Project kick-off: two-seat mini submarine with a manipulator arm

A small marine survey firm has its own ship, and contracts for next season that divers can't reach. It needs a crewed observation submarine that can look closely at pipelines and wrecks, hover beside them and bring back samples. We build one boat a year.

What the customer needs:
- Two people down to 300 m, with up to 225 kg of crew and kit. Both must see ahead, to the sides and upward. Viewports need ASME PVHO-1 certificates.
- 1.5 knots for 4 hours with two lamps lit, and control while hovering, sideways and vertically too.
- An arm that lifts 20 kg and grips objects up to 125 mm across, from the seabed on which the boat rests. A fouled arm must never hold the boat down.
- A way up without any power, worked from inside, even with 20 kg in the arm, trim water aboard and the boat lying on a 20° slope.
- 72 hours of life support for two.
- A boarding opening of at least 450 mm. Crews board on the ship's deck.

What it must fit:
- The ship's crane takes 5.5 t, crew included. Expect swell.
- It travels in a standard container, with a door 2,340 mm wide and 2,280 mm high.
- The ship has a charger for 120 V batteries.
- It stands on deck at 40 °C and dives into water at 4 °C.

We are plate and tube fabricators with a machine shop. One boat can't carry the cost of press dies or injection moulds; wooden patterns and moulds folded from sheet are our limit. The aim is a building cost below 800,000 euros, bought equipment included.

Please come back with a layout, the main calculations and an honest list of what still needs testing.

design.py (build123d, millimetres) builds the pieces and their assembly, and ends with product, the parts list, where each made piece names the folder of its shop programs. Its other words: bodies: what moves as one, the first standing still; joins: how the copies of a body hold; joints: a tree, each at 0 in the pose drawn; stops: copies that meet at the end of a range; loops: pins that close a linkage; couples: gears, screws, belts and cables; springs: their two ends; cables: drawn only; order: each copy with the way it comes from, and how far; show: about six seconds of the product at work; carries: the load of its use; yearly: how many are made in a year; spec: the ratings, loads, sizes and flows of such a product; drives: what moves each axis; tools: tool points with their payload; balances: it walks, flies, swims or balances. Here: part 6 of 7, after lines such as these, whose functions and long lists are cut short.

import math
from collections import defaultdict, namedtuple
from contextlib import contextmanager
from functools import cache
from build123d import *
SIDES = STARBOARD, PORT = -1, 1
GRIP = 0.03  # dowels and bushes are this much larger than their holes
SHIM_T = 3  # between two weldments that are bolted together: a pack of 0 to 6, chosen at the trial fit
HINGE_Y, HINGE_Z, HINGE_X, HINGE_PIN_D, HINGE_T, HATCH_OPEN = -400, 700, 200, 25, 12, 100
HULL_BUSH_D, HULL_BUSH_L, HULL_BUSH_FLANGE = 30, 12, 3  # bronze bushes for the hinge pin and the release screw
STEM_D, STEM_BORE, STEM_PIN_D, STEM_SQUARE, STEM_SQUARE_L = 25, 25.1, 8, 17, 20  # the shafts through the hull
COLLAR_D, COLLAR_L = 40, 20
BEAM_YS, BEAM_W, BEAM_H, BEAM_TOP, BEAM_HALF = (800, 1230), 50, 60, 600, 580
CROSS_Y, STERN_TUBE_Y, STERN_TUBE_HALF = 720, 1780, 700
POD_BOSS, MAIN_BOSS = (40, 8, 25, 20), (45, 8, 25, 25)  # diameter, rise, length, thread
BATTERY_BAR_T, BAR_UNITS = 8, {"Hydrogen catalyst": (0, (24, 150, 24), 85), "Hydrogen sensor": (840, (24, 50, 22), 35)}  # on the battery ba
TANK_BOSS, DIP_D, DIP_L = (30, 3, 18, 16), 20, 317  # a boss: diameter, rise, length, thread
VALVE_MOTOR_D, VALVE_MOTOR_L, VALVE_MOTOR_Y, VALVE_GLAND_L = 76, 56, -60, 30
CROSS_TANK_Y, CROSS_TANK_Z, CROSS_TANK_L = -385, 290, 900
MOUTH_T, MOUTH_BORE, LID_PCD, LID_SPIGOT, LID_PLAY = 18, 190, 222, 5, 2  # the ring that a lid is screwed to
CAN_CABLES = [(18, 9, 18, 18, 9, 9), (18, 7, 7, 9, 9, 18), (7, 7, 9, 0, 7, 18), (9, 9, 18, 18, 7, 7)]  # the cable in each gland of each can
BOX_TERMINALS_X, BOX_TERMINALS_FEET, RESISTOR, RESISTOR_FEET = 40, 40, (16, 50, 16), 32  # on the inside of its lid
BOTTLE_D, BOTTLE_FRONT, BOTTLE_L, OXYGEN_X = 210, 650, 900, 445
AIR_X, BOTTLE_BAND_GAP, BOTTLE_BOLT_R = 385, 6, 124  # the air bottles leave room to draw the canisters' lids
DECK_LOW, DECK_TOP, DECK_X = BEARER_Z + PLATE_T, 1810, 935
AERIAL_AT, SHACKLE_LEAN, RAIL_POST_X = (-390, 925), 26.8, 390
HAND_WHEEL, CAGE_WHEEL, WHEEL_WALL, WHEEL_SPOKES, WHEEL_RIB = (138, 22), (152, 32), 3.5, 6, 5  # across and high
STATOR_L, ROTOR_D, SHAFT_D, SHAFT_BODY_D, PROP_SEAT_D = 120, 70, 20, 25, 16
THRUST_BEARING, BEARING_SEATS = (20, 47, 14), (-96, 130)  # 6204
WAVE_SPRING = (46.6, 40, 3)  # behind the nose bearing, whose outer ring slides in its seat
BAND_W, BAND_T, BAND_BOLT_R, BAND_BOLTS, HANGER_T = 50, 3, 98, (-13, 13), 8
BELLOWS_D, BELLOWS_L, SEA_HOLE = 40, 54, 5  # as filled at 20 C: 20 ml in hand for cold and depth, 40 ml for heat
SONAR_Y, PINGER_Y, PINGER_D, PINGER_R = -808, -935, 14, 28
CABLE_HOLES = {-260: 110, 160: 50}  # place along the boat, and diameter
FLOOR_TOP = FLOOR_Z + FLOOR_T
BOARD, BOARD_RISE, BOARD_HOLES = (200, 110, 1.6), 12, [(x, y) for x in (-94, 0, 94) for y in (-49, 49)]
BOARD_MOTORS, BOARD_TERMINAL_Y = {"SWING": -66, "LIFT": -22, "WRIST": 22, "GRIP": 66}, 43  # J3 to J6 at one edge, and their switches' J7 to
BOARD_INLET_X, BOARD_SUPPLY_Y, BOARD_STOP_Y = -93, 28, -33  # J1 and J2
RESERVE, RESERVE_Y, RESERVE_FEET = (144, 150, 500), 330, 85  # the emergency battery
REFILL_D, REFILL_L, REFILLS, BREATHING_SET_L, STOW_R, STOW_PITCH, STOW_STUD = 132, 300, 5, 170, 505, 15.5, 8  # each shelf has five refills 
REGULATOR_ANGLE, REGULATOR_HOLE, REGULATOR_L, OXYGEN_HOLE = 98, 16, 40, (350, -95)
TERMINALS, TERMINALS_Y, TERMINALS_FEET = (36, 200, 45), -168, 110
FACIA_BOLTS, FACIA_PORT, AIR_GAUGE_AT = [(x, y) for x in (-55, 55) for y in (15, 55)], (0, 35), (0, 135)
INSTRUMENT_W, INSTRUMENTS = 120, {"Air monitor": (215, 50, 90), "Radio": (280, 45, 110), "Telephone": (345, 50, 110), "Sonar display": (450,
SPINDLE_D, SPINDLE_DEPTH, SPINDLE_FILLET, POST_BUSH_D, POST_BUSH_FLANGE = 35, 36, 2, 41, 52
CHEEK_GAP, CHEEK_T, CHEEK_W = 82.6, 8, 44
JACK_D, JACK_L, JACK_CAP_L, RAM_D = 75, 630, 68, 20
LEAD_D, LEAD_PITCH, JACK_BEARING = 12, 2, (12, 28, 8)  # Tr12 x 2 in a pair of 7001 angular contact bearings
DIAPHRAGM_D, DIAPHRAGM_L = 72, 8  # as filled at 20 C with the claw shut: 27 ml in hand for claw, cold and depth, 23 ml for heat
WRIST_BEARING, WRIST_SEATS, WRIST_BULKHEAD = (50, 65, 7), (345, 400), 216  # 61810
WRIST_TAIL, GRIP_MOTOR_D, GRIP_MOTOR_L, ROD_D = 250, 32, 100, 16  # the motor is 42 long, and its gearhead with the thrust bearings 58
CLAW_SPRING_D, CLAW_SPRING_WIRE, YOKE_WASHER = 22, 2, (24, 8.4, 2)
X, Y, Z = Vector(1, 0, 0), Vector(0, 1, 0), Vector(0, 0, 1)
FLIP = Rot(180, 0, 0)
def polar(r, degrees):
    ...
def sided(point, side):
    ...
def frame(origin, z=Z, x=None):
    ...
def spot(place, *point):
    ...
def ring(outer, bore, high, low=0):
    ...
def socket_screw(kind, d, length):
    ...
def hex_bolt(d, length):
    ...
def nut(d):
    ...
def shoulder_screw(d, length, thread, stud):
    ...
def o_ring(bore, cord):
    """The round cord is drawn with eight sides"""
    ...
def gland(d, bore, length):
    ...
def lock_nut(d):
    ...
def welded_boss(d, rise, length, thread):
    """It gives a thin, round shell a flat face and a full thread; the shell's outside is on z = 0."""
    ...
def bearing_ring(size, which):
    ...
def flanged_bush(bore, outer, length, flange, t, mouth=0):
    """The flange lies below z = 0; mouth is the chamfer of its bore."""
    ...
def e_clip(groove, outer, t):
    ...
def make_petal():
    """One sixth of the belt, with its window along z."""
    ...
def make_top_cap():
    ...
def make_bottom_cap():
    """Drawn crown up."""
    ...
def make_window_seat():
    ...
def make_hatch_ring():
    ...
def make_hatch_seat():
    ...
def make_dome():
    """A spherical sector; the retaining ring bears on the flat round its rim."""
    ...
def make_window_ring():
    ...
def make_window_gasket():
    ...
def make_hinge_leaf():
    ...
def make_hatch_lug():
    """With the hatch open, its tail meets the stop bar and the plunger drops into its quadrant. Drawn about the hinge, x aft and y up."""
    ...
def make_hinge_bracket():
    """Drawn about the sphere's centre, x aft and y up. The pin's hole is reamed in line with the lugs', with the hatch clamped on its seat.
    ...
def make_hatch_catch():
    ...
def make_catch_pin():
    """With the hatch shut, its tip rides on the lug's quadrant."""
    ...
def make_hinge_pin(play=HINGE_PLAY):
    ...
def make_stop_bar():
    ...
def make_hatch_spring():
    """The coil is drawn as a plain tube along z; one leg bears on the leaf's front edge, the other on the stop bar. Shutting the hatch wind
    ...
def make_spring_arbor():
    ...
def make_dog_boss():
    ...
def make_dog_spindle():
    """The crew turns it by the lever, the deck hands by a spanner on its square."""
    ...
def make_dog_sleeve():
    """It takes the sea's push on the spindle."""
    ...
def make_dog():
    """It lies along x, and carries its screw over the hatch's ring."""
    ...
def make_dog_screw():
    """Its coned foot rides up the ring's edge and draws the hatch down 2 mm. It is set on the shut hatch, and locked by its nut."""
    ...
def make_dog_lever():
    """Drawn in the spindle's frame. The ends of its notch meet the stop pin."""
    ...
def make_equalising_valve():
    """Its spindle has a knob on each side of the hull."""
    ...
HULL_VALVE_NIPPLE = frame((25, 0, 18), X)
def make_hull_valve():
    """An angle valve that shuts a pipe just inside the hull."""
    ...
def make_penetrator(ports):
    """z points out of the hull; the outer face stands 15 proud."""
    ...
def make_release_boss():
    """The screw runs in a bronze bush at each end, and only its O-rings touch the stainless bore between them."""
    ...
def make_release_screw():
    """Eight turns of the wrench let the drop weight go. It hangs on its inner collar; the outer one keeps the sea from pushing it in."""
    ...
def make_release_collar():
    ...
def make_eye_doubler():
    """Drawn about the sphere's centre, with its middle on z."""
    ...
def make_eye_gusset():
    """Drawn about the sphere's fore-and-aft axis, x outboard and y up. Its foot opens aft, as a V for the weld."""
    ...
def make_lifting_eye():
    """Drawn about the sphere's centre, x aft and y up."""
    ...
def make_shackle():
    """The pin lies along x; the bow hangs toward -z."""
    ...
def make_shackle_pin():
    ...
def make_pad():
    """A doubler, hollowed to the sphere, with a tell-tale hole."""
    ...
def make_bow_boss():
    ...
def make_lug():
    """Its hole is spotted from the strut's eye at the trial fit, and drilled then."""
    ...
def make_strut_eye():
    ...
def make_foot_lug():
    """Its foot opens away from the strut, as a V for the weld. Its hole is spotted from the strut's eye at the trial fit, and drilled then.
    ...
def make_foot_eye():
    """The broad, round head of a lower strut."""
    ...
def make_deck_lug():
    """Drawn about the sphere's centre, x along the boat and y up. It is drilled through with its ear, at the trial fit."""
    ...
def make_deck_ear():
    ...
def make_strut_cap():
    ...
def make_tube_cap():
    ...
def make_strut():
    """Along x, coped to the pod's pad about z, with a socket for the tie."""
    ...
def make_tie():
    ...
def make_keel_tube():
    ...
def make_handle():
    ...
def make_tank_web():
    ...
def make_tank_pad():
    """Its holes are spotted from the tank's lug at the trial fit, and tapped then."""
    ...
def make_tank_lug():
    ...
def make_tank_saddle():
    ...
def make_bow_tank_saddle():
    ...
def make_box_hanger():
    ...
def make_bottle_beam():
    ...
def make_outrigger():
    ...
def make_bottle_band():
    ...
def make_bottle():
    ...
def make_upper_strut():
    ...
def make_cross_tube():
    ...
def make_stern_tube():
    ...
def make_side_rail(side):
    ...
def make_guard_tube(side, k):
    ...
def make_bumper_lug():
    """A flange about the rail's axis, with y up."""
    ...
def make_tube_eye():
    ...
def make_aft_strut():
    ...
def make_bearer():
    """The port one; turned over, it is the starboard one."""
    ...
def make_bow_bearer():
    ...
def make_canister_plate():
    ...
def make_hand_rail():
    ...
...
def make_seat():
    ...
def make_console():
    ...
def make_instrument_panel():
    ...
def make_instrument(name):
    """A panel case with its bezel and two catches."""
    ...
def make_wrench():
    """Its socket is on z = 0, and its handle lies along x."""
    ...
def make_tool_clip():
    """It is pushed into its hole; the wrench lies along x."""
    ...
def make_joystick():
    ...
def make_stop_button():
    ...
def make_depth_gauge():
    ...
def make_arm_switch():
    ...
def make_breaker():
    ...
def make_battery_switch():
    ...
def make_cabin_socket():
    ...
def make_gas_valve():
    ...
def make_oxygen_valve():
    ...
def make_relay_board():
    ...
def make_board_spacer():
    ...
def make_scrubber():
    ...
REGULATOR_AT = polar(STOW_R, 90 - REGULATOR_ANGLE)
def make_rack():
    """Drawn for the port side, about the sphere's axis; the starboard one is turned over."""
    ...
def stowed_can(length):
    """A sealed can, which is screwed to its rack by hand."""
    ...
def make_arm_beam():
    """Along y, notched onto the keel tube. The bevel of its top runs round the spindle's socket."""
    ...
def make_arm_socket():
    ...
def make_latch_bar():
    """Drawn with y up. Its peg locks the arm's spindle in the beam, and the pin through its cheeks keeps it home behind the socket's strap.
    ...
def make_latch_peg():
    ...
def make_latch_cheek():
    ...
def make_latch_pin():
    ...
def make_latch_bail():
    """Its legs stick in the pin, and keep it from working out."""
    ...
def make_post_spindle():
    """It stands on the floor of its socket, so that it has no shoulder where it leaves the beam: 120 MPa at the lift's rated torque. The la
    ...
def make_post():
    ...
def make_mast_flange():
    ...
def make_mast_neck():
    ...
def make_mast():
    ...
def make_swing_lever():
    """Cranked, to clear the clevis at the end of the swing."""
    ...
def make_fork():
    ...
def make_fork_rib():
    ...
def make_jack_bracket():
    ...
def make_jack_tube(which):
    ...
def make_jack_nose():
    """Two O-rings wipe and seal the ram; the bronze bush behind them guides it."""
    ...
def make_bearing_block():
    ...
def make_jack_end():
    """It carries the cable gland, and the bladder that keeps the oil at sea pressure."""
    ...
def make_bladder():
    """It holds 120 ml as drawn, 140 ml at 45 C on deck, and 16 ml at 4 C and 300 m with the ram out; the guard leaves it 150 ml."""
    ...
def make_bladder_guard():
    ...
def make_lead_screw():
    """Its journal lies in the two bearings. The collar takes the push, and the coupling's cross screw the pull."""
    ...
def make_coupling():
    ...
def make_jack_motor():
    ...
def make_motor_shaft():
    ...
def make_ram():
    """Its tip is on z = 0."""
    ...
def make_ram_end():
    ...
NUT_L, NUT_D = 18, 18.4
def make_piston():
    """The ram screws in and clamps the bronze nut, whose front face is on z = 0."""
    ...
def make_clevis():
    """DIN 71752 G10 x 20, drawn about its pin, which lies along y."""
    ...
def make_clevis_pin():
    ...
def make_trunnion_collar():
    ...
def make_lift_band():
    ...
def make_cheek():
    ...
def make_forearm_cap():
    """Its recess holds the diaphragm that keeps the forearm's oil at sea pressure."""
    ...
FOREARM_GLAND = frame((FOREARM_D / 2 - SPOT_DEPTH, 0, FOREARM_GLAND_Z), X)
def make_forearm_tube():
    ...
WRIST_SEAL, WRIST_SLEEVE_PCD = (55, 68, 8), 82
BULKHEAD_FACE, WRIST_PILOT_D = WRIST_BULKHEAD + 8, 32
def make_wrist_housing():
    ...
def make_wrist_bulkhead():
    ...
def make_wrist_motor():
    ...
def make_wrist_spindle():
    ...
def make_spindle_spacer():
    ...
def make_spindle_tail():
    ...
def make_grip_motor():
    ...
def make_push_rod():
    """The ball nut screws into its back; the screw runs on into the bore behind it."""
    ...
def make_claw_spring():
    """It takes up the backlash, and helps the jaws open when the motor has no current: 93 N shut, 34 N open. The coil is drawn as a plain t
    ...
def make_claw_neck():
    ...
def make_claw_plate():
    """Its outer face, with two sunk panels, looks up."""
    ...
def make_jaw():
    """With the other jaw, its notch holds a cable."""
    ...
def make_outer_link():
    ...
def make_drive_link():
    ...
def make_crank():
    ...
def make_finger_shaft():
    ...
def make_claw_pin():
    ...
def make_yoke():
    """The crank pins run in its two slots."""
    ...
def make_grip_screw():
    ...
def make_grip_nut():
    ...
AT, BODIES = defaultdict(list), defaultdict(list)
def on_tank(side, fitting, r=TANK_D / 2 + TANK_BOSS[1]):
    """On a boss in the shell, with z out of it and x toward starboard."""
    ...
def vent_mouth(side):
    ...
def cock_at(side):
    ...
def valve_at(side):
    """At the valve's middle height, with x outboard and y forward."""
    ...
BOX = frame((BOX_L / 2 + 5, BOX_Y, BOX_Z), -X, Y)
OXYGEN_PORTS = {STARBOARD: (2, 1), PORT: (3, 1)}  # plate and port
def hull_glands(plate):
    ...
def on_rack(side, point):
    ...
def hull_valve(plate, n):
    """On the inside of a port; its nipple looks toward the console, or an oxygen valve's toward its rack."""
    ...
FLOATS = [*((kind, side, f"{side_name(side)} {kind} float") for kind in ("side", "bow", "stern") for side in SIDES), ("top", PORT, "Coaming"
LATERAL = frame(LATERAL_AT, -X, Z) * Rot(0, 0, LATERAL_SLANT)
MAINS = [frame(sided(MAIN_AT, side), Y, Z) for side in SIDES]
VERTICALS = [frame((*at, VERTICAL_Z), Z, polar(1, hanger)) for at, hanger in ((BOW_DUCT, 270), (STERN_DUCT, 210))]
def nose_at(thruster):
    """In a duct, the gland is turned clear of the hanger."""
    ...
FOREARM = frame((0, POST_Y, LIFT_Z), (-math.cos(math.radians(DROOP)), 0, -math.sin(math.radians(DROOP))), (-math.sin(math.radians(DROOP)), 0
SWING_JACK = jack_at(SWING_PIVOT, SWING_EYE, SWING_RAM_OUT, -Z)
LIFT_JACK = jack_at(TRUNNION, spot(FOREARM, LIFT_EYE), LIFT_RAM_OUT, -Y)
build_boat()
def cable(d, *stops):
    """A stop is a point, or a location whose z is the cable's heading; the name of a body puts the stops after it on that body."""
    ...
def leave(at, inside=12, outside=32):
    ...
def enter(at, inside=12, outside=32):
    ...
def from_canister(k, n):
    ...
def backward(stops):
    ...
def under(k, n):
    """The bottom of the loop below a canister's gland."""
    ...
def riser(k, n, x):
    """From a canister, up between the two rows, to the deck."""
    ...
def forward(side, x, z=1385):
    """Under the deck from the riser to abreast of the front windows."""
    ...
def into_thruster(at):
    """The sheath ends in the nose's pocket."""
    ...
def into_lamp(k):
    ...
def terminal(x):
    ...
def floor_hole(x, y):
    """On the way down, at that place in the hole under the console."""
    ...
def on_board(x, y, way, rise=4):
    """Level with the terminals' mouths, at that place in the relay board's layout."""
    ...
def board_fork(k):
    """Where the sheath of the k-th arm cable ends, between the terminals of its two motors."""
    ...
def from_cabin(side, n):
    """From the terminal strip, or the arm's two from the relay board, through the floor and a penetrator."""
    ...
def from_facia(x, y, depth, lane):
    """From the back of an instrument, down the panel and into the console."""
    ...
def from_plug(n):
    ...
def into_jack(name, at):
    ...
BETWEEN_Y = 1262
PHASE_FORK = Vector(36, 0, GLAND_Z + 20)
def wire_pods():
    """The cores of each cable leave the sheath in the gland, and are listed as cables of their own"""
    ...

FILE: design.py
def wire_drives():
    for (a, m), (b, n) in (((0, 2), (1, 0)), ((1, 5), (3, 2)), ((3, 3), (2, 5)),  # supply
                           ((0, 5), (1, 3)), ((1, 4), (3, 1)), ((3, 0), (2, 2))):  # control bus
        cable(CAN_CABLES[a][m], *from_canister(a, m), (under(a, m) + under(b, n)) / 2, *backward(from_canister(b, n)))
    cable(9, *from_cabin(STARBOARD, 1), (-150, 250, 235), (-60, 470, 300), (0, 700, 470), (0, 900, 500), (-50, 1060, 600), *backward(from_canister(0, 4)))
    for side, at, (k, n) in ((STARBOARD, MAINS[0], (1, 1)), (PORT, MAINS[1], (2, 4))):
        cable(7, *riser(k, n, side * 240), *forward(side, 660)[:3], (side * 720, 540, 1335), *into_thruster(at))
    cable(7, *riser(1, 2, -160), *forward(STARBOARD, 640), (-600, -CROSS_Y, 1345), (-560, -748, 1350), *into_thruster(LATERAL))
    cable(7, *riser(2, 0, 120), *forward(PORT, 640), (590, -CROSS_Y, 1330), (500, -860, 1310), (430, -940, 1385), *into_thruster(VERTICALS[0]))
    cable(7, *riser(3, 4, 160), (-60, BETWEEN_Y + 5, 1370), (-240, 1285, 1385), *into_thruster(VERTICALS[1]))
    for nose in map(nose_at, (*MAINS, LATERAL, *VERTICALS)):
        for angle in (-9, 0, 9):  # the three phases go on to the winding
            cable(2.5, nose * Pos(PHASE_FORK + Y * angle / 5), nose * Pos(polar(42, angle) - Z * (STATOR_L / 2 + 20)))
    for side, (k, n), feed, bow, aft, low in ((STARBOARD, (3, 5), [(100, 1400, 520), (-120, 1150, 400)], 0, 2, 4), (PORT, (2, 1), [(130, 1050, 560)], 1, 3, 5)):
        cable(7, *from_canister(k, n), *feed, (side * 262, 900, 330), *into_lamp(low))
        cable(7, *backward(into_lamp(low)), (side * 262, 880, 420), (side * 266, 1000, 620), (side * 280, BETWEEN_Y - 40, 760), (side * 270, BETWEEN_Y, 1200), (side * 300, BETWEEN_Y + 80, 1335), (side * 330, 1600, 1330),
              (side * 380, 1840, 1320), *into_lamp(aft))
        reach = [(-700, -520, 1330), (-790, -490, 1240)] if side == STARBOARD else [(600, -560, 1350), (570, -620, 1280)]
        cable(7, *backward(into_lamp(aft)), (side * 520, 1850, 1330), (side * 600, 1700, 1340), *forward(side, 620, 1395)[1:], *reach, *into_lamp(bow))


def wire_sensors():
    astern = lambda side, x: [(side * 170, 260, 240), (side * 3 * x, 450, 300), (side * x, 620, 490), (side * x, 745, 900), (side * x, 745, 1200), (side * 3 * x, 700, 1310), (side * 300, 650, 1325)]
    round_sphere = lambda side: [(side * 450, 470, 1390), (side * 605, 150, 1395), (side * 605, -150, 1395), (side * 440, -560, 1385), (side * 370, -CROSS_Y, 1335)]
    cable(9, *from_cabin(STARBOARD, 2), *astern(STARBOARD, 40), *round_sphere(STARBOARD), (-220, -790, 1360), frame((-90, SONAR_Y, 1392), X), frame((-35, SONAR_Y, 1392), X))
    for n, name, x in ((2, "Telephone", 40), (3, "Radio", 25)):
        y, height, depth = INSTRUMENTS[name]
        gland_at = hull_glands(3)[n]
        inside = [*from_facia(-40, y, depth, n), (x, -285, 600), floor_hole(x - 8, -40 + 12 * (n == 2)), (110, -235, 425), spot(gland_at, -22, 0, -88), *leave(gland_at, 46, 35), (250, -80, 235), (225, 100, 215)]
        if name == "Telephone":
            cable(7, *inside, *astern(PORT, x), *round_sphere(PORT), (260, -840, 1300), (190, -900, 1310), (140, PINGER_Y, 1385), TEE * frame(X * 72, -X), TEE * frame(X * 40, -X))
        else:
            cable(7, *inside, *astern(PORT, x)[:4], (-100, 790, 1150), (-330, 900, 1290), frame((*AERIAL_AT, DECK_LOW - 20)), frame((*AERIAL_AT, DECK_TOP)))
    for side in SIDES:
        motor = valve_at(side) * Pos(VALVE_FACE - VALVE_MOTOR_L / 2, VALVE_MOTOR_Y, 0)
        valve = motor * frame(-X * (VALVE_MOTOR_L / 2 + VALVE_GLAND_L), X)
        over = [*astern(STARBOARD, 25), (-460, 480, 1400), (-612, 150, 1405), (-612, -200, 1405), (-660, -500, 1350), (-690, -470, 1150), (-650, -490, 950), (-640, -490, 800), (-600, -420, 715)]
        under = [(290, 20, 260), (420, -20, 390), (560, -90, 570), (580, -240, 665)]
        cable(5, *from_cabin(side, 3), *(over if side == STARBOARD else under), valve * Pos(0, 0, -20), valve)
        cable(4, motor * frame((-16, VALVE_MOTOR_D / 2, 0), Y), motor * frame((-16, 130, 0), Y), on_tank(side, "vent") * frame((side * 13, 0, 32), -X * side))
        vent = frame(spot(vent_mouth(side), 0, 0, 75) - Y * 22, Y)
        cable(4, motor * frame(-Y * VALVE_MOTOR_D / 2, -Y), (side * 705, -200, 745), (side * 735, -80, 720), frame((side * 735, 60, 720), Y), (side * 735, 200, 728), (side * 712, 275, 810), vent)

def under_panel(name, n, depth):
    return CONSOLE * PANEL * Pos(*PANEL_HOLES[name][1][n], -depth) * FLIP


def wire_cabin():
    for name, depth, d in (("Joystick", 45, 5), ("Stop button", 45, 4), ("Toggle switch", 18, 4), ("Breaker", 40, 7), ("Battery switch", 45, 9), ("Cabin socket", 35, 9)):
        for n in range(len(PANEL_HOLES[name][1])):
            end = under_panel(name, n, depth)
            cable(d, end, terminal(0.9 * end.position.X) * FLIP)
    switches = [under_panel(name, n, 18) for name in ("Arm switch", "Grip switch") for n in range(len(PANEL_HOLES[name][1]))]
    for k, (switch, x) in enumerate(zip(switches, BOARD_MOTORS.values())):
        cable(3, switch, on_board(x, -BOARD[1] / 2 - 5, -Z, 18), on_board(x, -BOARD_TERMINAL_Y, -Y))
        cable(4, on_board(x, BOARD_TERMINAL_Y, -Y), board_fork(k // 2))
    for start, y in (([terminal(-85), (-88, -230, 560)], BOARD_SUPPLY_Y), ([under_panel("Stop button", 0, 45)], BOARD_STOP_Y)):
        cable(7, *start, on_board(BOARD_INLET_X - 28, y, -Z, 25), on_board(BOARD_INLET_X, y, X))
    for lane, (y, height, depth) in enumerate(INSTRUMENTS.values()):
        cable(5, *from_facia(20, y, depth, 4 + lane), (-20 + 25 * lane, -260, 600), terminal(50 + 12 * lane) * FLIP)
    ends = [*(at * frame(polar(66, 270 - 45 * side) + Z * 230, polar(1, 90 - 45 * side)) for side, at in zip(SIDES, SCRUBBERS)), frame((0, RESERVE_Y - RESERVE[1] / 2, FLOOR_TOP + 120), Y)]
    for x, d, end in zip((-22, 22, 0), (4, 4, 7), ends):
        rise = [(x / 2, 175, 640), (x / 2, 226, 685), (3 * x, 236, 704)] if x else []
        cable(d, terminal(-50 + x / 2), (x - 20, -205, 555), floor_hole(x, 40), (x + 45 * (x == 0) + x / 2, -150, 448), (x + 40 * (x == 0) + x / 2, 60, 440), frame((x / 2, max(CABLE_HOLES), FLOOR_TOP)), *rise, end)


def lay_hoses():
    """The starboard plate: air in, oxygen in, air to the regulating tanks, air to the ballast tanks. The port plate: the sea line, oxygen in and the air gauge's line. Each air hose to a pair has a tee."""
    nipple = lambda plate, n, lead=70: [hull_valve(plate, n) * HULL_VALVE_NIPPLE * Pos(0, 0, z) * FLIP for z in (lead, 0)]
    below = lambda plate, n, x, y: [floor_hole(x, y), *nipple(plate, n)]
    for n, valve in ((0, 0), (2, 0), (3, 1)):
        cable(6, under_panel("Air valve", valve, 40), *below(2, n, -14 - 8 * n, -14 if n % 2 else 14))
    cable(6, under_panel("Air valve", 0, 40), (under_panel("Air valve", 0, 62).position + under_panel("Air valve", 1, 62).position) / 2, under_panel("Air valve", 1, 40) * FLIP)
    cable(6, under_panel("Depth gauge", 0, 40), *below(3, 0, 36, 16))
    cable(4, *from_facia(*AIR_GAUGE_AT, 40, 1), (10, -290, 600), *below(3, 4, 24, 16))
    outlet = BOTTLE_FRONT + BOTTLE_L + 85
    air_z, oxygen_z = (BEAM_TOP - BEAM_H / 2 + way * ((BEAM_H + BOTTLE_D) / 2 + BAND_T) for way in SIDES)
    out = lambda n, plate=2: [hull_glands(plate)[n] * Pos(0, 0, z) for z in (25, 50)]
    to_air = lambda side, y: [(side * 340, 1450, 250), frame((side * AIR_X, outlet + y, air_z - 70)), frame((side * AIR_X, outlet + y, air_z - 20))]
    cable(4, *out(4, 3), (320, -190, 235), (320, -60, 215), (300, 470, 222), (320, 900, 240), *to_air(PORT, 12))
    for side in SIDES:
        across_keel = [(-240, -60, 205)] if side == STARBOARD else [(-180, -40, 200), (0, 110, 200)]
        cable(10, *out(0), *across_keel, (side * 200, 300, 205), (side * 225, 470, 225), (side * 265, 900, 215), *to_air(side, 0))
        cable(10, *out(*OXYGEN_PORTS[side][::-1]), (side * 240, -60, 185), (side * 180, 300, 190), (side * 205, 470, 225), (side * 245, 900, 200), (side * 280, 1520, 260), (side * 295, outlet + 25, 560),
              frame((side * (OXYGEN_X - 70), outlet, oxygen_z), X * side), frame((side * (OXYGEN_X - 20), outlet, oxygen_z), X * side))
        cable(6, on_rack(side, REGULATOR_AT) * Pos(0, 0, -REGULATOR_L) * FLIP, (side * 440, -82, 560), frame(sided((*OXYGEN_HOLE, FLOOR_TOP - 2), side), -Z), *nipple(*OXYGEN_PORTS[side], 30))
        over = lambda y, z: [] if side == STARBOARD else [(-150, y, z), (200, y, z)]
        cable(10, *out(2), *over(-245, 215), (side * 370, -235, 290), (side * 450, -280, 440), (side * 510, -380, 560), (side * 550, -440, 690), *enter(on_tank(side, "air"), -25, 60))
        cock = cock_at(side) * frame((0, -55, 38), -Y)
        cable(8, *out(3), *over(-225, 195), (side * 350, -190, 270), (side * 480, -150, 460), (side * 578, -150, 590), (side * 622, -150, 652), (side * 690, -150, 698), *enter(cock, 0, 25))


def wire_arm():
    for n, plug, x in ((1, 0, 400), (2, 1, 420)):
        cable(9, *from_cabin(PORT, n), (x - 120, 40, 225), (x - 20, -150, 300), (x - 30, CROSS_TANK_Y, 410), (x - 40, -540, 330), (x - 50, -620, 290), *backward(from_plug(plug)))
    for end in SIDES:
        cable(2, BOX * Pos(0, end * 20, LID_SPIGOT + RESISTOR[2]), BOX * frame((BOX_TERMINALS_X - 18, end * 20, 45), X))
    cable(7, *from_plug(4), (400, -670, 385), (620, -735, 365), (770, -765, 395), *into_jack("swing", SWING_JACK))
    loop = lambda shift: [(350 + shift, -720, 270), (370 + shift, -770, 110), (290 + shift, -860, 35), (130 + shift, -990, 20), (85 + shift, -1000, 170), "post", (75 + shift, -950, 330)]
    cable(7, *from_plug(3), *loop(16), (55, -880, 395), (-60, -875, 440), (-190, -860, 500), "lift jack", spot(LIFT_JACK, 10, -60, -280), spot(LIFT_JACK, 0, -50, -480), spot(LIFT_JACK, 0, -90, -580), *into_jack("lift", LIFT_JACK))
    cable(7, *from_plug(2), *loop(0), (40, -880, 375), (-50, -885, 395), "forearm", spot(FOREARM, 110, 20, 115), *enter(FOREARM * FOREARM_GLAND, 10), spot(FOREARM, 25, 0, 140))
    cable(4, "forearm", enter(FOREARM * FOREARM_GLAND, 6)[1], spot(FOREARM, 37, 0, 165), FOREARM * Pos(34.5, 0, WRIST_BULKHEAD - 10), FOREARM * Pos(34.5, 0, BULKHEAD_FACE + 2))
    cable(2.5, "hand", FOREARM * Pos(-14, 0, WRIST_TAIL - 6), FOREARM * Pos(-14, 0, WRIST_TAIL))


wire_pods()
wire_drives()
wire_sensors()
wire_cabin()
lay_hoses()
wire_arm()


if __name__ == "__main__":
    assembly = Compound(children=[
        *[at * make_pod_shell() for at in AT["Pod shell"]],  # Pod shell
        *[at * make_pod_pad() for at in AT["Pod pad"]],  # Pod pad
        *[at * make_pod_flange() for at in AT["Pod flange"]],  # Pod flange
        *[at * welded_boss(*MAIN_BOSS) for at in AT["Main boss"]],  # Main boss
        *[at * welded_boss(*POD_BOSS) for at in AT["Pod boss"]],  # Pod boss
        *[at * make_tow_lug() for at in AT["Tow lug"]],  # Tow lug
        *[at * make_skid_plate() for at in AT["Skid plate"]],  # Skid plate
        *[at * make_skid_tab() for at in AT["Skid tab"]],  # Skid tab
        *[at * make_keel_tube() for at in AT["Keel tube"]],  # Keel tube
        *[at * make_weight_bearer() for at in AT["Weight bearer"]],  # Weight bearer
        *[at * make_weight_guide() for at in AT["Weight guide"]],  # Weight guide
        *[at * make_bow_tank_saddle() for at in AT["Bow tank saddle"]],  # Bow tank saddle
        *[at * make_bow_tank_shell() for at in AT["Bow tank shell"]],  # Bow tank shell
        *[at * make_bow_tank_head() for at in AT["Bow tank head"]],  # Bow tank head
        *[at * make_fill_pipe() for at in AT["Fill pipe"]],  # Fill pipe
        *[at * make_fill_cap() for at in AT["Fill cap"]],  # Fill cap
        *[at * make_tie() for at in AT["Tie"]],  # Tie
        *[at * make_strut() for at in AT["Strut"]],  # Strut
        *[at * make_strut_cap() for at in AT["Strut cap"]],  # Strut cap
        *[at * make_strut_eye() for at in AT["Strut eye"]],  # Strut eye
        *[at * make_handle() for at in AT["Handle"]],  # Handle
        *[at * make_tank_web() for at in AT["Tank web"]],  # Tank web
        *[at * make_tank_pad() for at in AT["Tank pad"]],  # Tank pad
        *[at * make_tank_saddle() for at in AT["Tank saddle"]],  # Tank saddle
        *[at * make_bottle_beam() for at in AT["Bottle beam"]],  # Bottle beam
        *[at * make_outrigger() for at in AT["Outrigger"]],  # Outrigger
        *[at * make_aft_strut() for at in AT["Aft strut"]],  # Aft strut
        *[at * make_socket_tab() for at in AT["Socket tab"]],  # Socket tab
        *[at * make_tank_shell(0, STARBOARD) for at in AT["Starboard tank shell"]],  # Starboard tank shell
        *[at * make_bulkhead() for at in AT["Bulkhead"]],  # Bulkhead
        *[at * make_rib() for at in AT["Rib"]],  # Rib
        *[at * make_cut_rib() for at in AT["Cut rib"]],  # Cut rib
        *[at * make_tank_head() for at in AT["Tank head"]],  # Tank head
        *[at * make_tank_flange() for at in AT["Tank flange"]],  # Tank flange
        *[at * welded_boss(*TANK_BOSS) for at in AT["Tank boss"]],  # Tank boss
        *[at * make_vent_elbow() for at in AT["Vent elbow"]],  # Vent elbow
        *[at * make_hose_union() for at in AT["Hose union"]],  # Hose union
        *[at * make_dip_tube() for at in AT["Dip tube"]],  # Dip tube
        *[at * make_tank_lug() for at in AT["Tank lug"]],  # Tank lug
        *[at * ring(22, 10.5, SHIM_T) for at in AT["Tank shim"]],  # Tank shim
        *[at * ring(20, 10.5, 2) for at in AT["Washer M10"]],  # Washer M10
        *[at * hex_bolt(10, 25) for at in AT["Bolt M10x25"]],  # Bolt M10x25
        *[at * o_ring(340, 4) for at in AT["O-ring 340x4"]],  # O-ring 340x4
        *[at * make_tank_shell(1) for at in AT["Middle tank shell"]],  # Middle tank shell
        *[at * socket_screw("cap", 8, 25) for at in AT["Cap screw M8x25"]],  # Cap screw M8x25
        *[at * make_tank_shell(2) for at in AT["Aft tank shell"]],  # Aft tank shell
        *[at * make_tapped_flange() for at in AT["Tapped flange"]],  # Tapped flange
        *[at * make_tank_shell(0, PORT) for at in AT["Port tank shell"]],  # Port tank shell
        *[at * make_arm_beam() for at in AT["Arm beam"]],  # Arm beam
        *[at * make_arm_socket() for at in AT["Arm socket"]],  # Arm socket
        *[at * make_trim_weight() for at in AT["Trim weight"]],  # Trim weight
        *[at * hex_bolt(12, 60) for at in AT["Bolt M12x60"]],  # Bolt M12x60
        *[at * make_latch_bar() for at in AT["Latch bar"]],  # Latch bar
        *[at * make_latch_peg() for at in AT["Latch peg"]],  # Latch peg
        *[at * make_latch_cheek() for at in AT["Latch cheek"]],  # Latch cheek
        *[at * make_latch_pin() for at in AT["Latch pin"]],  # Latch pin
        *[at * make_latch_bail() for at in AT["Latch bail"]],  # Latch bail
        *[at * make_box_shell() for at in AT["Box shell"]],  # Box shell
        *[at * make_box_nose() for at in AT["Box nose"]],  # Box nose
        *[at * make_mouth_ring() for at in AT["Mouth ring"]],  # Mouth ring
        *[at * make_box_hanger() for at in AT["Box hanger"]],  # Box hanger
        *[at * make_box_lid() for at in AT["Box lid"]],  # Box lid
        *[at * socket_screw("cap", 6, 25) for at in AT["Cap screw M6x25"]],  # Cap screw M6x25
        *[at * o_ring(196, 3) for at in AT["O-ring 196x3"]],  # O-ring 196x3
        *[at * make_terminal_block() for at in AT["Terminal block"]],  # Terminal block
        *[at * footed_box(RESISTOR, RESISTOR_FEET, 4.5) for at in AT["Grip resistor"]],  # Grip resistor
        *[at * socket_screw("cap", 4, 10) for at in AT["Cap screw M4x10"]],  # Cap screw M4x10
        *[at * socket_screw("cap", 6, 10) for at in AT["Cap screw M6x10"]],  # Cap screw M6x10
        *[at * make_plug() for at in AT["Plug"]],  # Plug
        *[at * make_jack_bracket() for at in AT["Jack bracket"]],  # Jack bracket
        *[at * make_fork() for at in AT["Swing fork"]],  # Swing fork
        *[at * make_charging_socket() for at in AT["Charging socket"]],  # Charging socket
        *[at * hex_bolt(16, 16) for at in AT["Tank plug"]],  # Tank plug
        *[at * make_vent_valve() for at in AT["Vent valve"]],  # Vent valve
        *[at * make_cock() for at in AT["Cock"]],  # Cock
        *[at * gland(16, 10.4, 16) for at in AT["Check union"]],  # Check union
        *[at * make_tank_vent() for at in AT["Tank vent"]],  # Tank vent
        *[at * gland(16, 10.4, 16) for at in AT["Pipe union"]],  # Pipe union
        *[at * make_flood_valve() for at in AT["Flood valve"]],  # Flood valve
        *[at * make_valve_motor() for at in AT["Valve motor"]],  # Valve motor
        *[at * make_valve_union() for at in AT["Valve union"]],  # Valve union
        *[at * make_valve_plate() for at in AT["Valve plate"]],  # Valve plate
        *[at * make_skid() for at in AT["Skid"]],  # Skid
        *[at * hex_bolt(8, 120) for at in AT["Bolt M8x120"]],  # Bolt M8x120
        *[at * lock_nut(8) for at in AT["Lock nut M8"]],  # Lock nut M8
        *[at * make_bottom_cap() for at in AT["Bottom cap"]],  # Bottom cap
        *[at * make_release_boss() for at in AT["Release boss"]],  # Release boss
        *[at * make_penetrator(4) for at in AT["Penetrator"]],  # Penetrator
        *[at * make_penetrator(5) for at in AT["Gauge penetrator"]],  # Gauge penetrator
        *[at * make_floor() for at in AT["Floor"]],  # Floor
        *[at * make_rack() for at in AT["Rack"]],  # Rack
        *[at * make_petal() for at in AT["Petal"]],  # Petal
        *[at * make_window_seat() for at in AT["Window seat"]],  # Window seat
        *[at * make_top_cap() for at in AT["Top cap"]],  # Top cap
        *[at * make_dog_boss() for at in AT["Dog boss"]],  # Dog boss
        *[at * welded_boss(*POD_BOSS) for at in AT["Hull boss"]],  # Hull boss
        *[at * make_hatch_seat() for at in AT["Hatch seat"]],  # Hatch seat
        *[at * make_hinge_bracket() for at in AT["Hinge bracket"]],  # Hinge bracket
        *[at * make_stop_bar() for at in AT["Stop bar"]],  # Stop bar
        *[at * make_eye_doubler() for at in AT["Eye doubler"]],  # Eye doubler
        *[at * make_lifting_eye() for at in AT["Lifting eye"]],  # Lifting eye
        *[at * make_eye_gusset() for at in AT["Eye gusset"]],  # Eye gusset
        *[at * make_pad() for at in AT["Pad"]],  # Pad
        *[at * make_bow_boss() for at in AT["Bow boss"]],  # Bow boss
        *[at * make_lug() for at in AT["Lug"]],  # Lug
        *[at * make_foot_lug() for at in AT["Foot lug"]],  # Foot lug
        *[at * make_foot_eye() for at in AT["Foot eye"]],  # Foot eye
        *[at * make_deck_lug() for at in AT["Deck lug"]],  # Deck lug
        *[at * gland(16, 9.2, 16) for at in AT["Gland M16"]],  # Gland M16
        *[at * gland(16, 5.2, 16) for at in AT["Valve gland"]],  # Valve gland
        *[at * gland(16, 7.2, 16) for at in AT["Aerial gland"]],  # Aerial gland
        *[at * make_hull_valve() for at in AT["Hull valve"]],  # Hull valve
        *[at * make_relief_valve() for at in AT["Cabin relief valve"]],  # Cabin relief valve
        *[at * make_equalising_valve() for at in AT["Equalising valve"]],  # Equalising valve
        *[at * footed_box(TERMINALS, TERMINALS_FEET, 6.6) for at in AT["Terminal strip"]],  # Terminal strip
        *[at * footed_box(RESERVE, RESERVE_FEET, 6.6) for at in AT["Emergency battery"]],  # Emergency battery
        *[at * make_console() for at in AT["Console"]],  # Console
        *[at * make_relay_board() for at in AT["Relay board"]],  # Relay board
        *[at * make_board_spacer() for at in AT["Board spacer"]],  # Board spacer
        *[at * socket_screw("cap", 3, 8) for at in AT["Cap screw M3x8"]],  # Cap screw M3x8
        *[at * make_joystick() for at in AT["Joystick"]],  # Joystick
        *[at * make_stop_button() for at in AT["Stop button"]],  # Stop button
        *[at * make_depth_gauge() for at in AT["Depth gauge"]],  # Depth gauge
        *[at * make_arm_switch() for at in AT["Arm switch"]],  # Arm switch
        *[at * make_arm_switch() for at in AT["Grip switch"]],  # Grip switch
        *[at * make_breaker() for at in AT["Breaker"]],  # Breaker
        *[at * make_arm_switch() for at in AT["Toggle switch"]],  # Toggle switch
        *[at * make_gas_valve() for at in AT["Air valve"]],  # Air valve
        *[at * make_oxygen_valve() for at in AT["Oxygen valve"]],  # Oxygen valve
        *[at * make_battery_switch() for at in AT["Battery switch"]],  # Battery switch
        *[at * make_cabin_socket() for at in AT["Cabin socket"]],  # Cabin socket
        *[at * make_instrument_panel() for at in AT["Instrument panel"]],  # Instrument panel
        *[at * make_depth_gauge() for at in AT["Air gauge"]],  # Air gauge
        *[at * make_instrument("Air monitor") for at in AT["Air monitor"]],  # Air monitor
        *[at * make_instrument("Radio") for at in AT["Radio"]],  # Radio
        *[at * make_instrument("Telephone") for at in AT["Telephone"]],  # Telephone
        *[at * make_instrument("Sonar display") for at in AT["Sonar display"]],  # Sonar display
        *[at * make_tool_clip() for at in AT["Tool clip"]],  # Tool clip
        *[at * make_wrench() for at in AT["Wrench"]],  # Wrench
        *[at * make_floor_lid() for at in AT["Floor lid"]],  # Floor lid
        *[at * make_scrubber() for at in AT["Scrubber"]],  # Scrubber
        *[at * stowed_can(REFILL_L) for at in AT["Scrubber refill"]],  # Scrubber refill
        *[at * stowed_can(BREATHING_SET_L) for at in AT["Breathing set"]],  # Breathing set
        *[at * make_seat() for at in AT["Seat"]],  # Seat
        *[at * socket_screw("cap", 6, 16) for at in AT["Cap screw M6x16"]],  # Cap screw M6x16
        *[at * make_release_screw() for at in AT["Release screw"]],  # Release screw
        *[at * flanged_bush(STEM_BORE, HULL_BUSH_D + GRIP, HULL_BUSH_L, COLLAR_D, HULL_BUSH_FLANGE, 1) for at in AT["Release bush"]],  # Release bush
        *[at * make_release_collar() for at in AT["Release collar"]],  # Release collar
        *[at * ring(8, 0, 40) for at in AT["Dowel 8x40"]],  # Dowel 8x40
        *[at * o_ring(20, 3) for at in AT["O-ring 20x3"]],  # O-ring 20x3
        *[at * o_ring(560, 5) for at in AT["O-ring 560x5"]],  # O-ring 560x5
        *[at * make_hatch_ring() for at in AT["Hatch ring"]],  # Hatch ring
        *[at * make_hinge_leaf() for at in AT["Hinge leaf"]],  # Hinge leaf
        *[at * make_hatch_lug() for at in AT["Hatch lug"]],  # Hatch lug
        *[at * ring(HULL_BUSH_D + GRIP, HINGE_PIN_D + 0.02, HINGE_T / 2, -HINGE_T / 2) for at in AT["Hinge bush"]],  # Hinge bush
        *[at * o_ring(556, 5) for at in AT["O-ring 556x5"]],  # O-ring 556x5
        *[at * make_dome() for at in AT["Dome"]],  # Dome
        *[at * make_window_gasket() for at in AT["Window gasket"]],  # Window gasket
        *[at * make_window_ring() for at in AT["Window ring"]],  # Window ring
        *[at * socket_screw("countersunk", 8, 30) for at in AT["Sunk screw M8x30"]],  # Sunk screw M8x30
        *[at * make_dog_sleeve() for at in AT["Dog sleeve"]],  # Dog sleeve
        *[at * make_dog_spindle() for at in AT["Dog spindle"]],  # Dog spindle
        *[at * make_dog() for at in AT["Dog"]],  # Dog
        *[at * make_dog_screw() for at in AT["Dog screw"]],  # Dog screw
        *[at * nut(12) for at in AT["Nut M12"]],  # Nut M12
        *[at * make_dog_lever() for at in AT["Dog lever"]],  # Dog lever
        *[at * make_hatch_spring() for at in AT["Hatch spring"]],  # Hatch spring
        *[at * make_spring_arbor() for at in AT["Spring arbor"]],  # Spring arbor
        *[at * make_hinge_pin() for at in AT["Hinge pin"]],  # Hinge pin
        *[at * make_hatch_catch() for at in AT["Hatch catch"]],  # Hatch catch
        *[at * make_catch_pin() for at in AT["Catch pin"]],  # Catch pin
        *[at * ring(32, 8.4, 3) for at in AT["Pin washer"]],  # Pin washer
        *[at * ring(30, 17, 3) for at in AT["Washer M16"]],  # Washer M16
        *[at * ring(40, 17, SHIM_T) for at in AT["Lug shim"]],  # Lug shim
        *[at * hex_bolt(16, 40) for at in AT["Bolt M16x40"]],  # Bolt M16x40
        *[at * make_drop_weight() for at in AT["Drop weight"]],  # Drop weight
        *[at * make_weight_nut() for at in AT["Weight nut"]],  # Weight nut
        *[at * make_bottle() for at in AT["Oxygen bottle"]],  # Oxygen bottle
        *[at * make_bottle_band() for at in AT["Bottle band"]],  # Bottle band
        *[at * hex_bolt(8, 25) for at in AT["Bolt M8x25"]],  # Bolt M8x25
        *[at * make_bottle() for at in AT["Air bottle"]],  # Air bottle
        *[at * make_side_rail(STARBOARD) for at in AT["Starboard rail"]],  # Starboard rail
        *[at * make_cross_tube() for at in AT["Cross tube"]],  # Cross tube
        *[at * make_side_rail(PORT) for at in AT["Port rail"]],  # Port rail
        *[at * make_guard_tube(STARBOARD, 1) for at in AT["Starboard bow stay"]],  # Starboard bow stay
        *[at * make_upper_strut() for at in AT["Upper strut"]],  # Upper strut
        *[at * make_tube_cap() for at in AT["Tube cap"]],  # Tube cap
        *[at * make_guard_tube(STARBOARD, 3) for at in AT["Starboard stern stay"]],  # Starboard stern stay
        *[at * make_bumper_lug() for at in AT["Bumper lug"]],  # Bumper lug
        *[at * make_strap_tab() for at in AT["Strap tab"]],  # Strap tab
        *[at * make_tie_bracket() for at in AT["Tie bracket"]],  # Tie bracket
        *[at * make_tube_eye() for at in AT["Tube eye"]],  # Tube eye
        *[at * hex_bolt(10, 30) for at in AT["Bolt M10x30"]],  # Bolt M10x30
        *[at * lock_nut(10) for at in AT["Lock nut M10"]],  # Lock nut M10
        *[at * make_deck_ear() for at in AT["Deck ear"]],  # Deck ear
        *[at * make_guard_tube(PORT, 1) for at in AT["Port bow stay"]],  # Port bow stay
        *[at * make_guard_tube(PORT, 3) for at in AT["Port stern stay"]],  # Port stern stay
        *[at * make_guard_tube(PORT, 0) for at in AT["Bow bumper"]],  # Bow bumper
        *[at * make_guard_tube(PORT, 4) for at in AT["Stern bumper"]],  # Stern bumper
        *[at * make_bearer() for at in AT["Bearer"]],  # Bearer
        *[at * make_bow_bearer() for at in AT["Bow bearer"]],  # Bow bearer
        *[at * make_stern_tube() for at in AT["Stern tube"]],  # Stern tube
        *[at * make_canister_plate() for at in AT["Canister plate"]],  # Canister plate
        *[at * make_canister_top() for at in AT["Canister top"]],  # Canister top
        *[at * make_canister() for at in AT["Canister"]],  # Canister
        *[at * make_canister_band() for at in AT["Canister band"]],  # Canister band
        *[at * make_hanger("lateral") for at in AT["Lateral hanger"]],  # Lateral hanger
        *[at * make_hanger("main") for at in AT["Main hanger"]],  # Main hanger
        *[at * make_lamp_tab() for at in AT["Lamp tab"]],  # Lamp tab
        *[at * make_sonar() for at in AT["Sonar"]],  # Sonar
        *[at * make_sonar_plate() for at in AT["Sonar plate"]],  # Sonar plate
        *[at * socket_screw("countersunk", 8, 16) for at in AT["Sunk screw M8x16"]],  # Sunk screw M8x16
        *[at * make_pinger_pipe() for at in AT["Pinger pipe"]],  # Pinger pipe
        *[at * make_pinger_tee() for at in AT["Pinger tee"]],  # Pinger tee
        *[at * make_pinger_stem() for at in AT["Pinger stem"]],  # Pinger stem
        *[at * make_pinger() for at in AT["Pinger"]],  # Pinger
        *[at * make_canister_lid() for at in AT["Canister lid"]],  # Canister lid
        *[at * gland(25, 18.4, 20) for at in AT["Gland M25"]],  # Gland M25
        *[at * gland(25, 9.2, 20) for at in AT["Control gland"]],  # Control gland
        *[at * gland(25, 7.2, 20) for at in AT["Motor gland"]],  # Motor gland
        *[at * make_blank_plug() for at in AT["Blank plug"]],  # Blank plug
        *[at * gland(20, 9.2, 20) for at in AT["Gland M20"]],  # Gland M20
        *[at * make_main_contactor() for at in AT["Main contactor"]],  # Main contactor
        *[at * make_motor_controller() for at in AT["Motor controller"]],  # Motor controller
        *[at * hex_bolt(16, 50) for at in AT["Bolt M16x50"]],  # Bolt M16x50
        *[at * lock_nut(16) for at in AT["Lock nut M16"]],  # Lock nut M16
        *[at * make_float_skin("side", STARBOARD) for at in AT["Starboard side float"]],  # Starboard side float
        *[at * make_float_core("side", STARBOARD) for at in AT["Starboard side float core"]],  # Starboard side float core
        *[at * make_float_skin("side", PORT) for at in AT["Port side float"]],  # Port side float
        *[at * make_float_core("side", PORT) for at in AT["Port side float core"]],  # Port side float core
        *[at * make_float_skin("bow", STARBOARD) for at in AT["Starboard bow float"]],  # Starboard bow float

        *[at * make_float_core("bow", STARBOARD) for at in AT["Starboard bow float core"]],  # Starboard bow float core
        *[at * make_float_skin("bow", PORT) for at in AT["Port bow float"]],  # Port bow float
        *[at * make_float_core("bow", PORT) for at in AT["Port bow float core"]],  # Port bow float core
        *[at * make_float_skin("stern", STARBOARD) for at in AT["Starboard stern float"]],  # Starboard stern float
        *[at * make_float_core("stern", STARBOARD) for at in AT["Starboard stern float core"]],  # Starboard stern float core
        *[at * make_float_skin("stern", PORT) for at in AT["Port stern float"]],  # Port stern float
        *[at * make_float_core("stern", PORT) for at in AT["Port stern float core"]],  # Port stern float core
        *[at * make_float_skin("top") for at in AT["Coaming"]],  # Coaming
        *[at * make_float_core("top") for at in AT["Coaming core"]],  # Coaming core
        *[at * ring(12, 0, 0, -425) for at in AT["Stud M12x425"]],  # Stud M12x425
        *[at * ring(37, 13, 3) for at in AT["Float washer"]],  # Float washer
        *[at * nut(12) for at in AT["Deck nut"]],  # Deck nut
        *[at * ring(12, 0, 0, -445) for at in AT["Stud M12x445"]],  # Stud M12x445
        *[at * ring(12, 0, 0, -540) for at in AT["Stud M12x540"]],  # Stud M12x540
        *[at * make_anode() for at in AT["Anode"]],  # Anode
        *[at * make_hand_wheel(*HAND_WHEEL) for at in AT["Hand wheel"]],  # Hand wheel
        *[at * make_hand_wheel(*CAGE_WHEEL) for at in AT["Cage wheel"]],  # Cage wheel
        *[at * make_hand_rail() for at in AT["Hand rail"]],  # Hand rail
        *[at * make_rail_post() for at in AT["Rail post"]],  # Rail post
        *[at * make_post_block() for at in AT["Post block"]],  # Post block
        *[at * make_rail_foot() for at in AT["Rail foot"]],  # Rail foot
        *[at * make_seam_strip() for at in AT["Seam strip"]],  # Seam strip
        *[at * make_tie_rod() for at in AT["Tie rod"]],  # Tie rod
        *[at * make_bow_strap() for at in AT["Bow strap"]],  # Bow strap
        *[at * make_strap_post() for at in AT["Strap post"]],  # Strap post
        *[at * make_strap_stay() for at in AT["Strap stay"]],  # Strap stay
        *[at * make_strap_pad() for at in AT["Strap pad"]],  # Strap pad
        *[at * make_strap_bar() for at in AT["Strap bar"]],  # Strap bar
        *[at * make_beacon_tab() for at in AT["Beacon tab"]],  # Beacon tab
        *[at * make_beacon() for at in AT["Beacon"]],  # Beacon
        *[at * make_aerial() for at in AT["Aerial"]],  # Aerial
        *[at * make_shackle() for at in AT["Shackle"]],  # Shackle
        *[at * make_shackle_pin() for at in AT["Shackle pin"]],  # Shackle pin
        *[at * make_duct() for at in AT["Duct"]],  # Duct
        *[at * make_duct_hanger() for at in AT["Duct hanger"]],  # Duct hanger
        *[at * make_thruster_barrel() for at in AT["Thruster barrel"]],  # Thruster barrel
        *[at * make_stator() for at in AT["Stator"]],  # Stator
        *[at * make_thruster_tail() for at in AT["Thruster tail"]],  # Thruster tail
        *[at * o_ring(124.5, 3) for at in AT["O-ring 124.5x3"]],  # O-ring 124.5x3
        *[at * ring(SHAFT_SEAL[1], SHAFT_SEAL[0], SHAFT_SEAL[2]) for at in AT["Propeller seal"]],  # Propeller seal
        *[at * make_thruster_shaft() for at in AT["Thruster shaft"]],  # Thruster shaft
        *[at * ring(ROTOR_D, SHAFT_BODY_D + 0.05, STATOR_L / 2, -STATOR_L / 2) for at in AT["Rotor"]],  # Rotor
        *[at * bearing_ring(THRUST_BEARING, "inner") for at in AT["Bearing 6204 inner"]],  # Bearing 6204 inner
        *[at * bearing_ring(THRUST_BEARING, "outer") for at in AT["Bearing 6204 outer"]],  # Bearing 6204 outer
        *[at * make_thruster_nose() for at in AT["Thruster nose"]],  # Thruster nose
        *[at * compensator(BELLOWS_D, BELLOWS_L) for at in AT["Bellows"]],  # Bellows
        *[at * ring(*WAVE_SPRING) for at in AT["Wave spring"]],  # Wave spring
        *[at * socket_screw("set", 8, 8) for at in AT["Oil plug"]],  # Oil plug
        *[at * gland(12, 7.2, 8) for at in AT["Gland M12"]],  # Gland M12
        *[at * ring(5, 0, 0, -250) for at in AT["Stud M5x250"]],  # Stud M5x250
        *[at * nut(5) for at in AT["Sealing nut"]],  # Sealing nut
        *[at * make_thruster_band() for at in AT["Thruster band"]],  # Thruster band
        *[at * make_lap_band() for at in AT["Lap band"]],  # Lap band
        *[at * make_band_lug() for at in AT["Band lug"]],  # Band lug
        *[at * ring(5, 0, 40) for at in AT["Dowel 5x40"]],  # Dowel 5x40
        *[at * make_propeller() for at in AT["Propeller"]],  # Propeller
        *[at * ring(24, 13, 2.5) for at in AT["Washer M12"]],  # Washer M12
        *[at * lock_nut(12) for at in AT["Lock nut M12"]],  # Lock nut M12
        *[at * hex_bolt(6, 25) for at in AT["Bolt M6x25"]],  # Bolt M6x25
        *[at * lock_nut(6) for at in AT["Lock nut M6"]],  # Lock nut M6
        *[at * make_lamp() for at in AT["Lamp"]],  # Lamp
        *[at * make_lamp_holder() for at in AT["Lamp holder"]],  # Lamp holder
        *[at * hex_bolt(8, 16) for at in AT["Bolt M8x16"]],  # Bolt M8x16
        *[at * make_relief_valve() for at in AT["Relief valve"]],  # Relief valve
        *[at * make_purge_coupling() for at in AT["Purge coupling"]],  # Purge coupling
        *[at * make_battery_tray() for at in AT["Battery tray"]],  # Battery tray
        *[at * make_battery() for at in AT["Battery"]],  # Battery
        *[at * make_battery_pad() for at in AT["Battery pad"]],  # Battery pad
        *[at * make_tray_pad() for at in AT["Tray pad"]],  # Tray pad
        *[at * make_battery_fuse() for at in AT["Main fuse"]],  # Main fuse
        *[at * make_battery_fuse() for at in AT["Auxiliary fuse"]],  # Auxiliary fuse
        *[at * make_battery_bar() for at in AT["Battery bar"]],  # Battery bar
        *[at * footed_box(*BAR_UNITS["Hydrogen catalyst"][1:], 5.5) for at in AT["Hydrogen catalyst"]],  # Hydrogen catalyst
        *[at * footed_box(*BAR_UNITS["Hydrogen sensor"][1:], 5.5) for at in AT["Hydrogen sensor"]],  # Hydrogen sensor
        *[at * socket_screw("cap", 5, 10) for at in AT["Cap screw M5x10"]],  # Cap screw M5x10
        *[at * ring(8, 0, 0, -235) for at in AT["Stud M8x235"]],  # Stud M8x235
        *[at * nut(8) for at in AT["Nut M8"]],  # Nut M8
        *[at * make_cover_ring() for at in AT["Cover ring"]],  # Cover ring
        *[at * make_cover_head() for at in AT["Cover head"]],  # Cover head
        *[at * o_ring(299, 4) for at in AT["O-ring 299x4"]],  # O-ring 299x4
        *[at * make_claw_rest() for at in AT["Claw rest"]],  # Claw rest
        *[at * make_post_spindle() for at in AT["Post spindle"]],  # Post spindle
        *[at * make_post() for at in AT["Post"]],  # Post
        *[at * flanged_bush(SPINDLE_D, POST_BUSH_D + GRIP, 25, POST_BUSH_FLANGE, 3, SPINDLE_FILLET) for at in AT["Post bush"]],  # Post bush
        *[at * ring(50, 10.5, 4) for at in AT["Post washer"]],  # Post washer
        *[at * socket_screw("cap", 10, 20) for at in AT["Cap screw M10x20"]],  # Cap screw M10x20
        *[at * make_mast_flange() for at in AT["Mast flange"]],  # Mast flange
        *[at * make_mast_neck() for at in AT["Mast neck"]],  # Mast neck
        *[at * make_mast() for at in AT["Mast"]],  # Mast
        *[at * make_swing_lever() for at in AT["Swing lever"]],  # Swing lever
        *[at * make_fork() for at in AT["Lift fork"]],  # Lift fork
        *[at * make_fork_rib() for at in AT["Fork rib"]],  # Fork rib
        *[at * make_forearm_cap() for at in AT["Forearm cap"]],  # Forearm cap
        *[at * make_cheek() for at in AT["Cheek"]],  # Cheek
        *[at * flanged_bush(16.04, 18 + GRIP, CHEEK_T, 24, 1) for at in AT["Cheek bush"]],  # Cheek bush
        *[at * compensator(DIAPHRAGM_D, DIAPHRAGM_L) for at in AT["Diaphragm"]],  # Diaphragm
        *[at * o_ring(92.5, 2) for at in AT["O-ring 92.5x2"]],  # O-ring 92.5x2
        *[at * make_forearm_tube() for at in AT["Forearm tube"]],  # Forearm tube
        *[at * make_lift_band() for at in AT["Lift band"]],  # Lift band
        *[at * socket_screw("cap", 8, 30) for at in AT["Cap screw M8x30"]],  # Cap screw M8x30
        *[at * make_wrist_housing() for at in AT["Wrist housing"]],  # Wrist housing
        *[at * make_wrist_spindle() for at in AT["Wrist spindle"]],  # Wrist spindle
        *[at * bearing_ring(WRIST_BEARING, "inner") for at in AT["Bearing 61810 inner"]],  # Bearing 61810 inner
        *[at * bearing_ring(WRIST_BEARING, "outer") for at in AT["Bearing 61810 outer"]],  # Bearing 61810 outer
        *[at * ring(WRIST_SEAL[1], WRIST_SEAL[0], WRIST_SEAL[2]) for at in AT["Wrist seal"]],  # Wrist seal
        *[at * o_ring(15.6, 2) for at in AT["O-ring 15.6x2"]],  # O-ring 15.6x2
        *[at * make_grip_motor() for at in AT["Grip motor"]],  # Grip motor
        *[at * make_grip_screw() for at in AT["Grip screw"]],  # Grip screw
        *[at * make_grip_nut() for at in AT["Grip nut"]],  # Grip nut
        *[at * make_spindle_spacer() for at in AT["Spindle spacer"]],  # Spindle spacer
        *[at * make_spindle_tail() for at in AT["Spindle tail"]],  # Spindle tail
        *[at * socket_screw("countersunk", 4, 12) for at in AT["Sunk screw M4x12"]],  # Sunk screw M4x12
        *[at * ring(34, 24.05, WRIST_TAIL - 6, BULKHEAD_FACE + 2) for at in AT["Slip ring rotor"]],  # Slip ring rotor
        *[at * ring(71.9, 34.2, WRIST_TAIL - 6, BULKHEAD_FACE + 2) for at in AT["Slip ring stator"]],  # Slip ring stator
        *[at * make_wrist_motor() for at in AT["Wrist motor"]],  # Wrist motor
        *[at * make_motor_shaft() for at in AT["Wrist motor shaft"]],  # Wrist motor shaft
        *[at * make_wrist_bulkhead() for at in AT["Wrist bulkhead"]],  # Wrist bulkhead
        *[at * socket_screw("countersunk", 5, 16) for at in AT["Sunk screw M5x16"]],  # Sunk screw M5x16
        *[at * socket_screw("cap", 4, 16) for at in AT["Cap screw M4x16"]],  # Cap screw M4x16
        *[at * make_push_rod() for at in AT["Push rod"]],  # Push rod
        *[at * socket_screw("button", 5, 14) for at in AT["Button screw M5x14"]],  # Button screw M5x14
        *[at * make_claw_neck() for at in AT["Claw neck"]],  # Claw neck
        *[at * ring(12, 6.4, 1.6) for at in AT["Washer M6"]],  # Washer M6
        *[at * socket_screw("cap", 6, 45) for at in AT["Cap screw M6x45"]],  # Cap screw M6x45
        *[at * make_claw_spring() for at in AT["Claw spring"]],  # Claw spring
        *[at * ring(*YOKE_WASHER) for at in AT["Yoke washer"]],  # Yoke washer
        *[at * make_yoke() for at in AT["Yoke"]],  # Yoke
        *[at * make_finger_shaft() for at in AT["Finger shaft"]],  # Finger shaft
        *[at * make_crank() for at in AT["Crank"]],  # Crank
        *[at * ring(6, 0, 26) for at in AT["Dowel 6x26"]],  # Dowel 6x26
        *[at * make_claw_plate() for at in AT["Claw plate"]],  # Claw plate
        *[at * make_drive_link() for at in AT["Drive link"]],  # Drive link
        *[at * ring(15, 5.3, 1.2) for at in AT["Finger washer"]],  # Finger washer
        *[at * socket_screw("button", 5, 10) for at in AT["Button screw M5x10"]],  # Button screw M5x10
        *[at * make_jaw() for at in AT["Jaw"]],  # Jaw
        *[at * make_outer_link() for at in AT["Outer link"]],  # Outer link
        *[at * make_claw_pin() for at in AT["Claw pin"]],  # Claw pin
        *[at * e_clip(6, 12, 0.7) for at in AT["E-clip 6"]],  # E-clip 6
        *[at * shoulder_screw(16, 16, 12, 16) for at in AT["Shoulder screw M12x32"]],  # Shoulder screw M12x32
        *[at * make_bearing_block() for at in AT["Bearing block"]],  # Bearing block
        *[at * make_lead_screw() for at in AT["Lead screw"]],  # Lead screw
        *[at * o_ring(62.5, 2) for at in AT["O-ring 62.5x2"]],  # O-ring 62.5x2
        *[at * bearing_ring(JACK_BEARING, "inner") for at in AT["Bearing 7001 inner"]],  # Bearing 7001 inner
        *[at * bearing_ring(JACK_BEARING, "outer") for at in AT["Bearing 7001 outer"]],  # Bearing 7001 outer
        *[at * make_coupling() for at in AT["Coupling"]],  # Coupling
        *[at * make_jack_motor() for at in AT["Jack motor"]],  # Jack motor
        *[at * make_motor_shaft() for at in AT["Jack motor shaft"]],  # Jack motor shaft
        *[at * socket_screw("cap", 5, 60) for at in AT["Cap screw M5x60"]],  # Cap screw M5x60
        *[at * ring(NUT_D, LEAD_D, 0, -NUT_L) for at in AT["Lead nut"]],  # Lead nut
        *[at * make_piston() for at in AT["Piston"]],  # Piston
        *[at * make_ram() for at in AT["Ram"]],  # Ram
        *[at * make_ram_end() for at in AT["Ram end"]],  # Ram end
        *[at * socket_screw("set", 5, 20) for at in AT["Set screw M5x20"]],  # Set screw M5x20
        *[at * make_jack_tube("barrel") for at in AT["Jack barrel"]],  # Jack barrel
        *[at * make_jack_tube("motor") for at in AT["Motor tube"]],  # Motor tube
        *[at * make_jack_nose() for at in AT["Jack nose"]],  # Jack nose
        *[at * o_ring(19.6, 2) for at in AT["O-ring 19.6x2"]],  # O-ring 19.6x2
        *[at * ring(24 + GRIP, RAM_D + 0.06, 15) for at in AT["Ram bush"]],  # Ram bush
        *[at * make_trunnion_collar() for at in AT["Trunnion collar"]],  # Trunnion collar
        *[at * make_jack_end() for at in AT["Jack end"]],  # Jack end
        *[at * make_bladder() for at in AT["Bladder"]],  # Bladder
        *[at * make_bladder_guard() for at in AT["Swing bladder guard"]],  # Swing bladder guard
        *[at * socket_screw("button", 4, 16) for at in AT["Button screw M4x16"]],  # Button screw M4x16
        *[at * make_clevis() for at in AT["Clevis"]],  # Clevis
        *[at * shoulder_screw(12, 7, 10, 14) for at in AT["Shoulder screw M10x21"]],  # Shoulder screw M10x21
        *[at * make_clevis_pin() for at in AT["Clevis pin"]],  # Clevis pin
        *[at * e_clip(8, 16, 1) for at in AT["E-clip 8"]],  # E-clip 8
        *[at * make_bladder_guard() for at in AT["Lift bladder guard"]],  # Lift bladder guard
    ])


# The product

STEEL, STAINLESS, ALUMINIUM = "structural steel S355", "stainless steel 316", "aluminium 6061-T6"
ALLOY = "alloy steel 42CrMo4"  # bought quenched and tempered, yield 750 MPa
YELLOW, BLACK, CABIN = "#f7c000 paint", "black paint", "#3c3f44 paint"
PITCHES = {3: 0.5, 4: 0.7, 5: 0.8, 6: 1, 8: 1.25, 10: 1.5, 12: 1.75, 16: 2, 20: 2.5}

MADE = {
    (STEEL, YELLOW): """Petal, Top cap, Bottom cap, Window seat, Hatch seat, Hatch ring, Hinge leaf, Hatch lug, Hinge bracket, Stop bar, Hull boss, Lifting eye, Eye doubler, Eye gusset,
        Bow boss, Pad, Lug, Strut eye, Foot lug, Foot eye, Deck lug, Deck ear, Strut cap, Tube cap, Strut, Tie, Keel tube, Handle, Tank web, Tank pad, Tank lug, Tank saddle, Bow tank saddle, Box hanger, Bottle beam, Outrigger, Socket tab, Aft strut, Weight bearer, Weight guide,
        Upper strut, Cross tube, Stern tube, Port rail, Starboard rail, Bow bumper, Stern bumper, Port bow stay, Starboard bow stay, Port stern stay, Starboard stern stay, Bumper lug, Tube eye,
        Bearer, Bow bearer, Canister plate, Hand rail, Bow strap, Strap post, Strap bar, Strap stay, Strap tab, Strap pad, Rail post, Post block, Rail foot, Beacon tab,
        Seam strip, Tie rod, Tie bracket, Sonar plate, Main hanger, Lateral hanger, Lamp tab,
        Pod shell, Pod pad, Pod flange, Pod boss, Main boss, Cover ring, Cover head, Skid plate, Skid tab, Tow lug, Claw rest, Bottle band,
        Port tank shell, Starboard tank shell, Middle tank shell, Aft tank shell, Tank head, Rib, Cut rib, Tank flange, Tapped flange, Bulkhead, Vent elbow, Tank boss, Dip tube,
        Bow tank shell, Bow tank head, Fill pipe, Canister, Canister band, Canister top, Canister lid, Mouth ring, Box shell, Box nose, Box lid, Drop weight,
        Arm socket, Latch bar, Latch cheek, Jack bracket""",
    (STEEL, BLACK): "Post, Mast flange, Mast neck, Mast, Swing lever, Swing fork, Lift fork, Fork rib",
    (STEEL, CABIN): "Floor, Rack, Console, Instrument panel",
    ("cast iron", YELLOW): "Trim weight",
    (STAINLESS, YELLOW): "Window ring, Dog boss, Release boss, Penetrator, Gauge penetrator, Arm beam, Latch peg, Latch pin, Latch bail",
    ("phosphor bronze", "bronze"): "Weight nut, Dog screw",
    (STAINLESS, BLACK): "Post spindle",
    (ALLOY, "nickel"): "Spindle tail, Drive link, Crank, Finger shaft",
    (STAINLESS, "stainless steel"): """Hinge pin, Dog, Dog sleeve, Dog spindle, Dog lever, Release screw, Release collar, Battery tray, Battery bar, Duct, Duct hanger, Pinger stem, Pinger pipe, Thruster barrel, Thruster shaft, Thruster band, Lap band, Band lug,
        Ram, Ram end, Coupling, Wrist spindle, Spindle spacer, Push rod, Outer link, Claw pin, Yoke""",
    (ALUMINIUM, BLACK): """Thruster nose, Thruster tail, Jack barrel, Motor tube, Jack nose, Bearing block, Jack end, Trunnion collar,
        Cheek, Forearm cap, Forearm tube, Lift band, Wrist housing""",
    (ALUMINIUM, "aluminium"): "Wrist bulkhead, Piston, Floor lid",
    (ALUMINIUM, "#d4d8de paint"): "Claw neck, Claw plate, Jaw",
    ("acetal (POM)", "#e0b9a0 plastic"): "Swing bladder guard",
    ("acetal (POM)", "#8d9094 plastic"): "Lift bladder guard",
    ("acetal (POM)", "white plastic"): "Spring arbor",
    ("aluminium A356", BLACK): "Propeller",
    ("PVC", YELLOW): ", ".join(name for kind, side, name in FLOATS),
    ("oak", "#8f8418 paint"): "Skid",
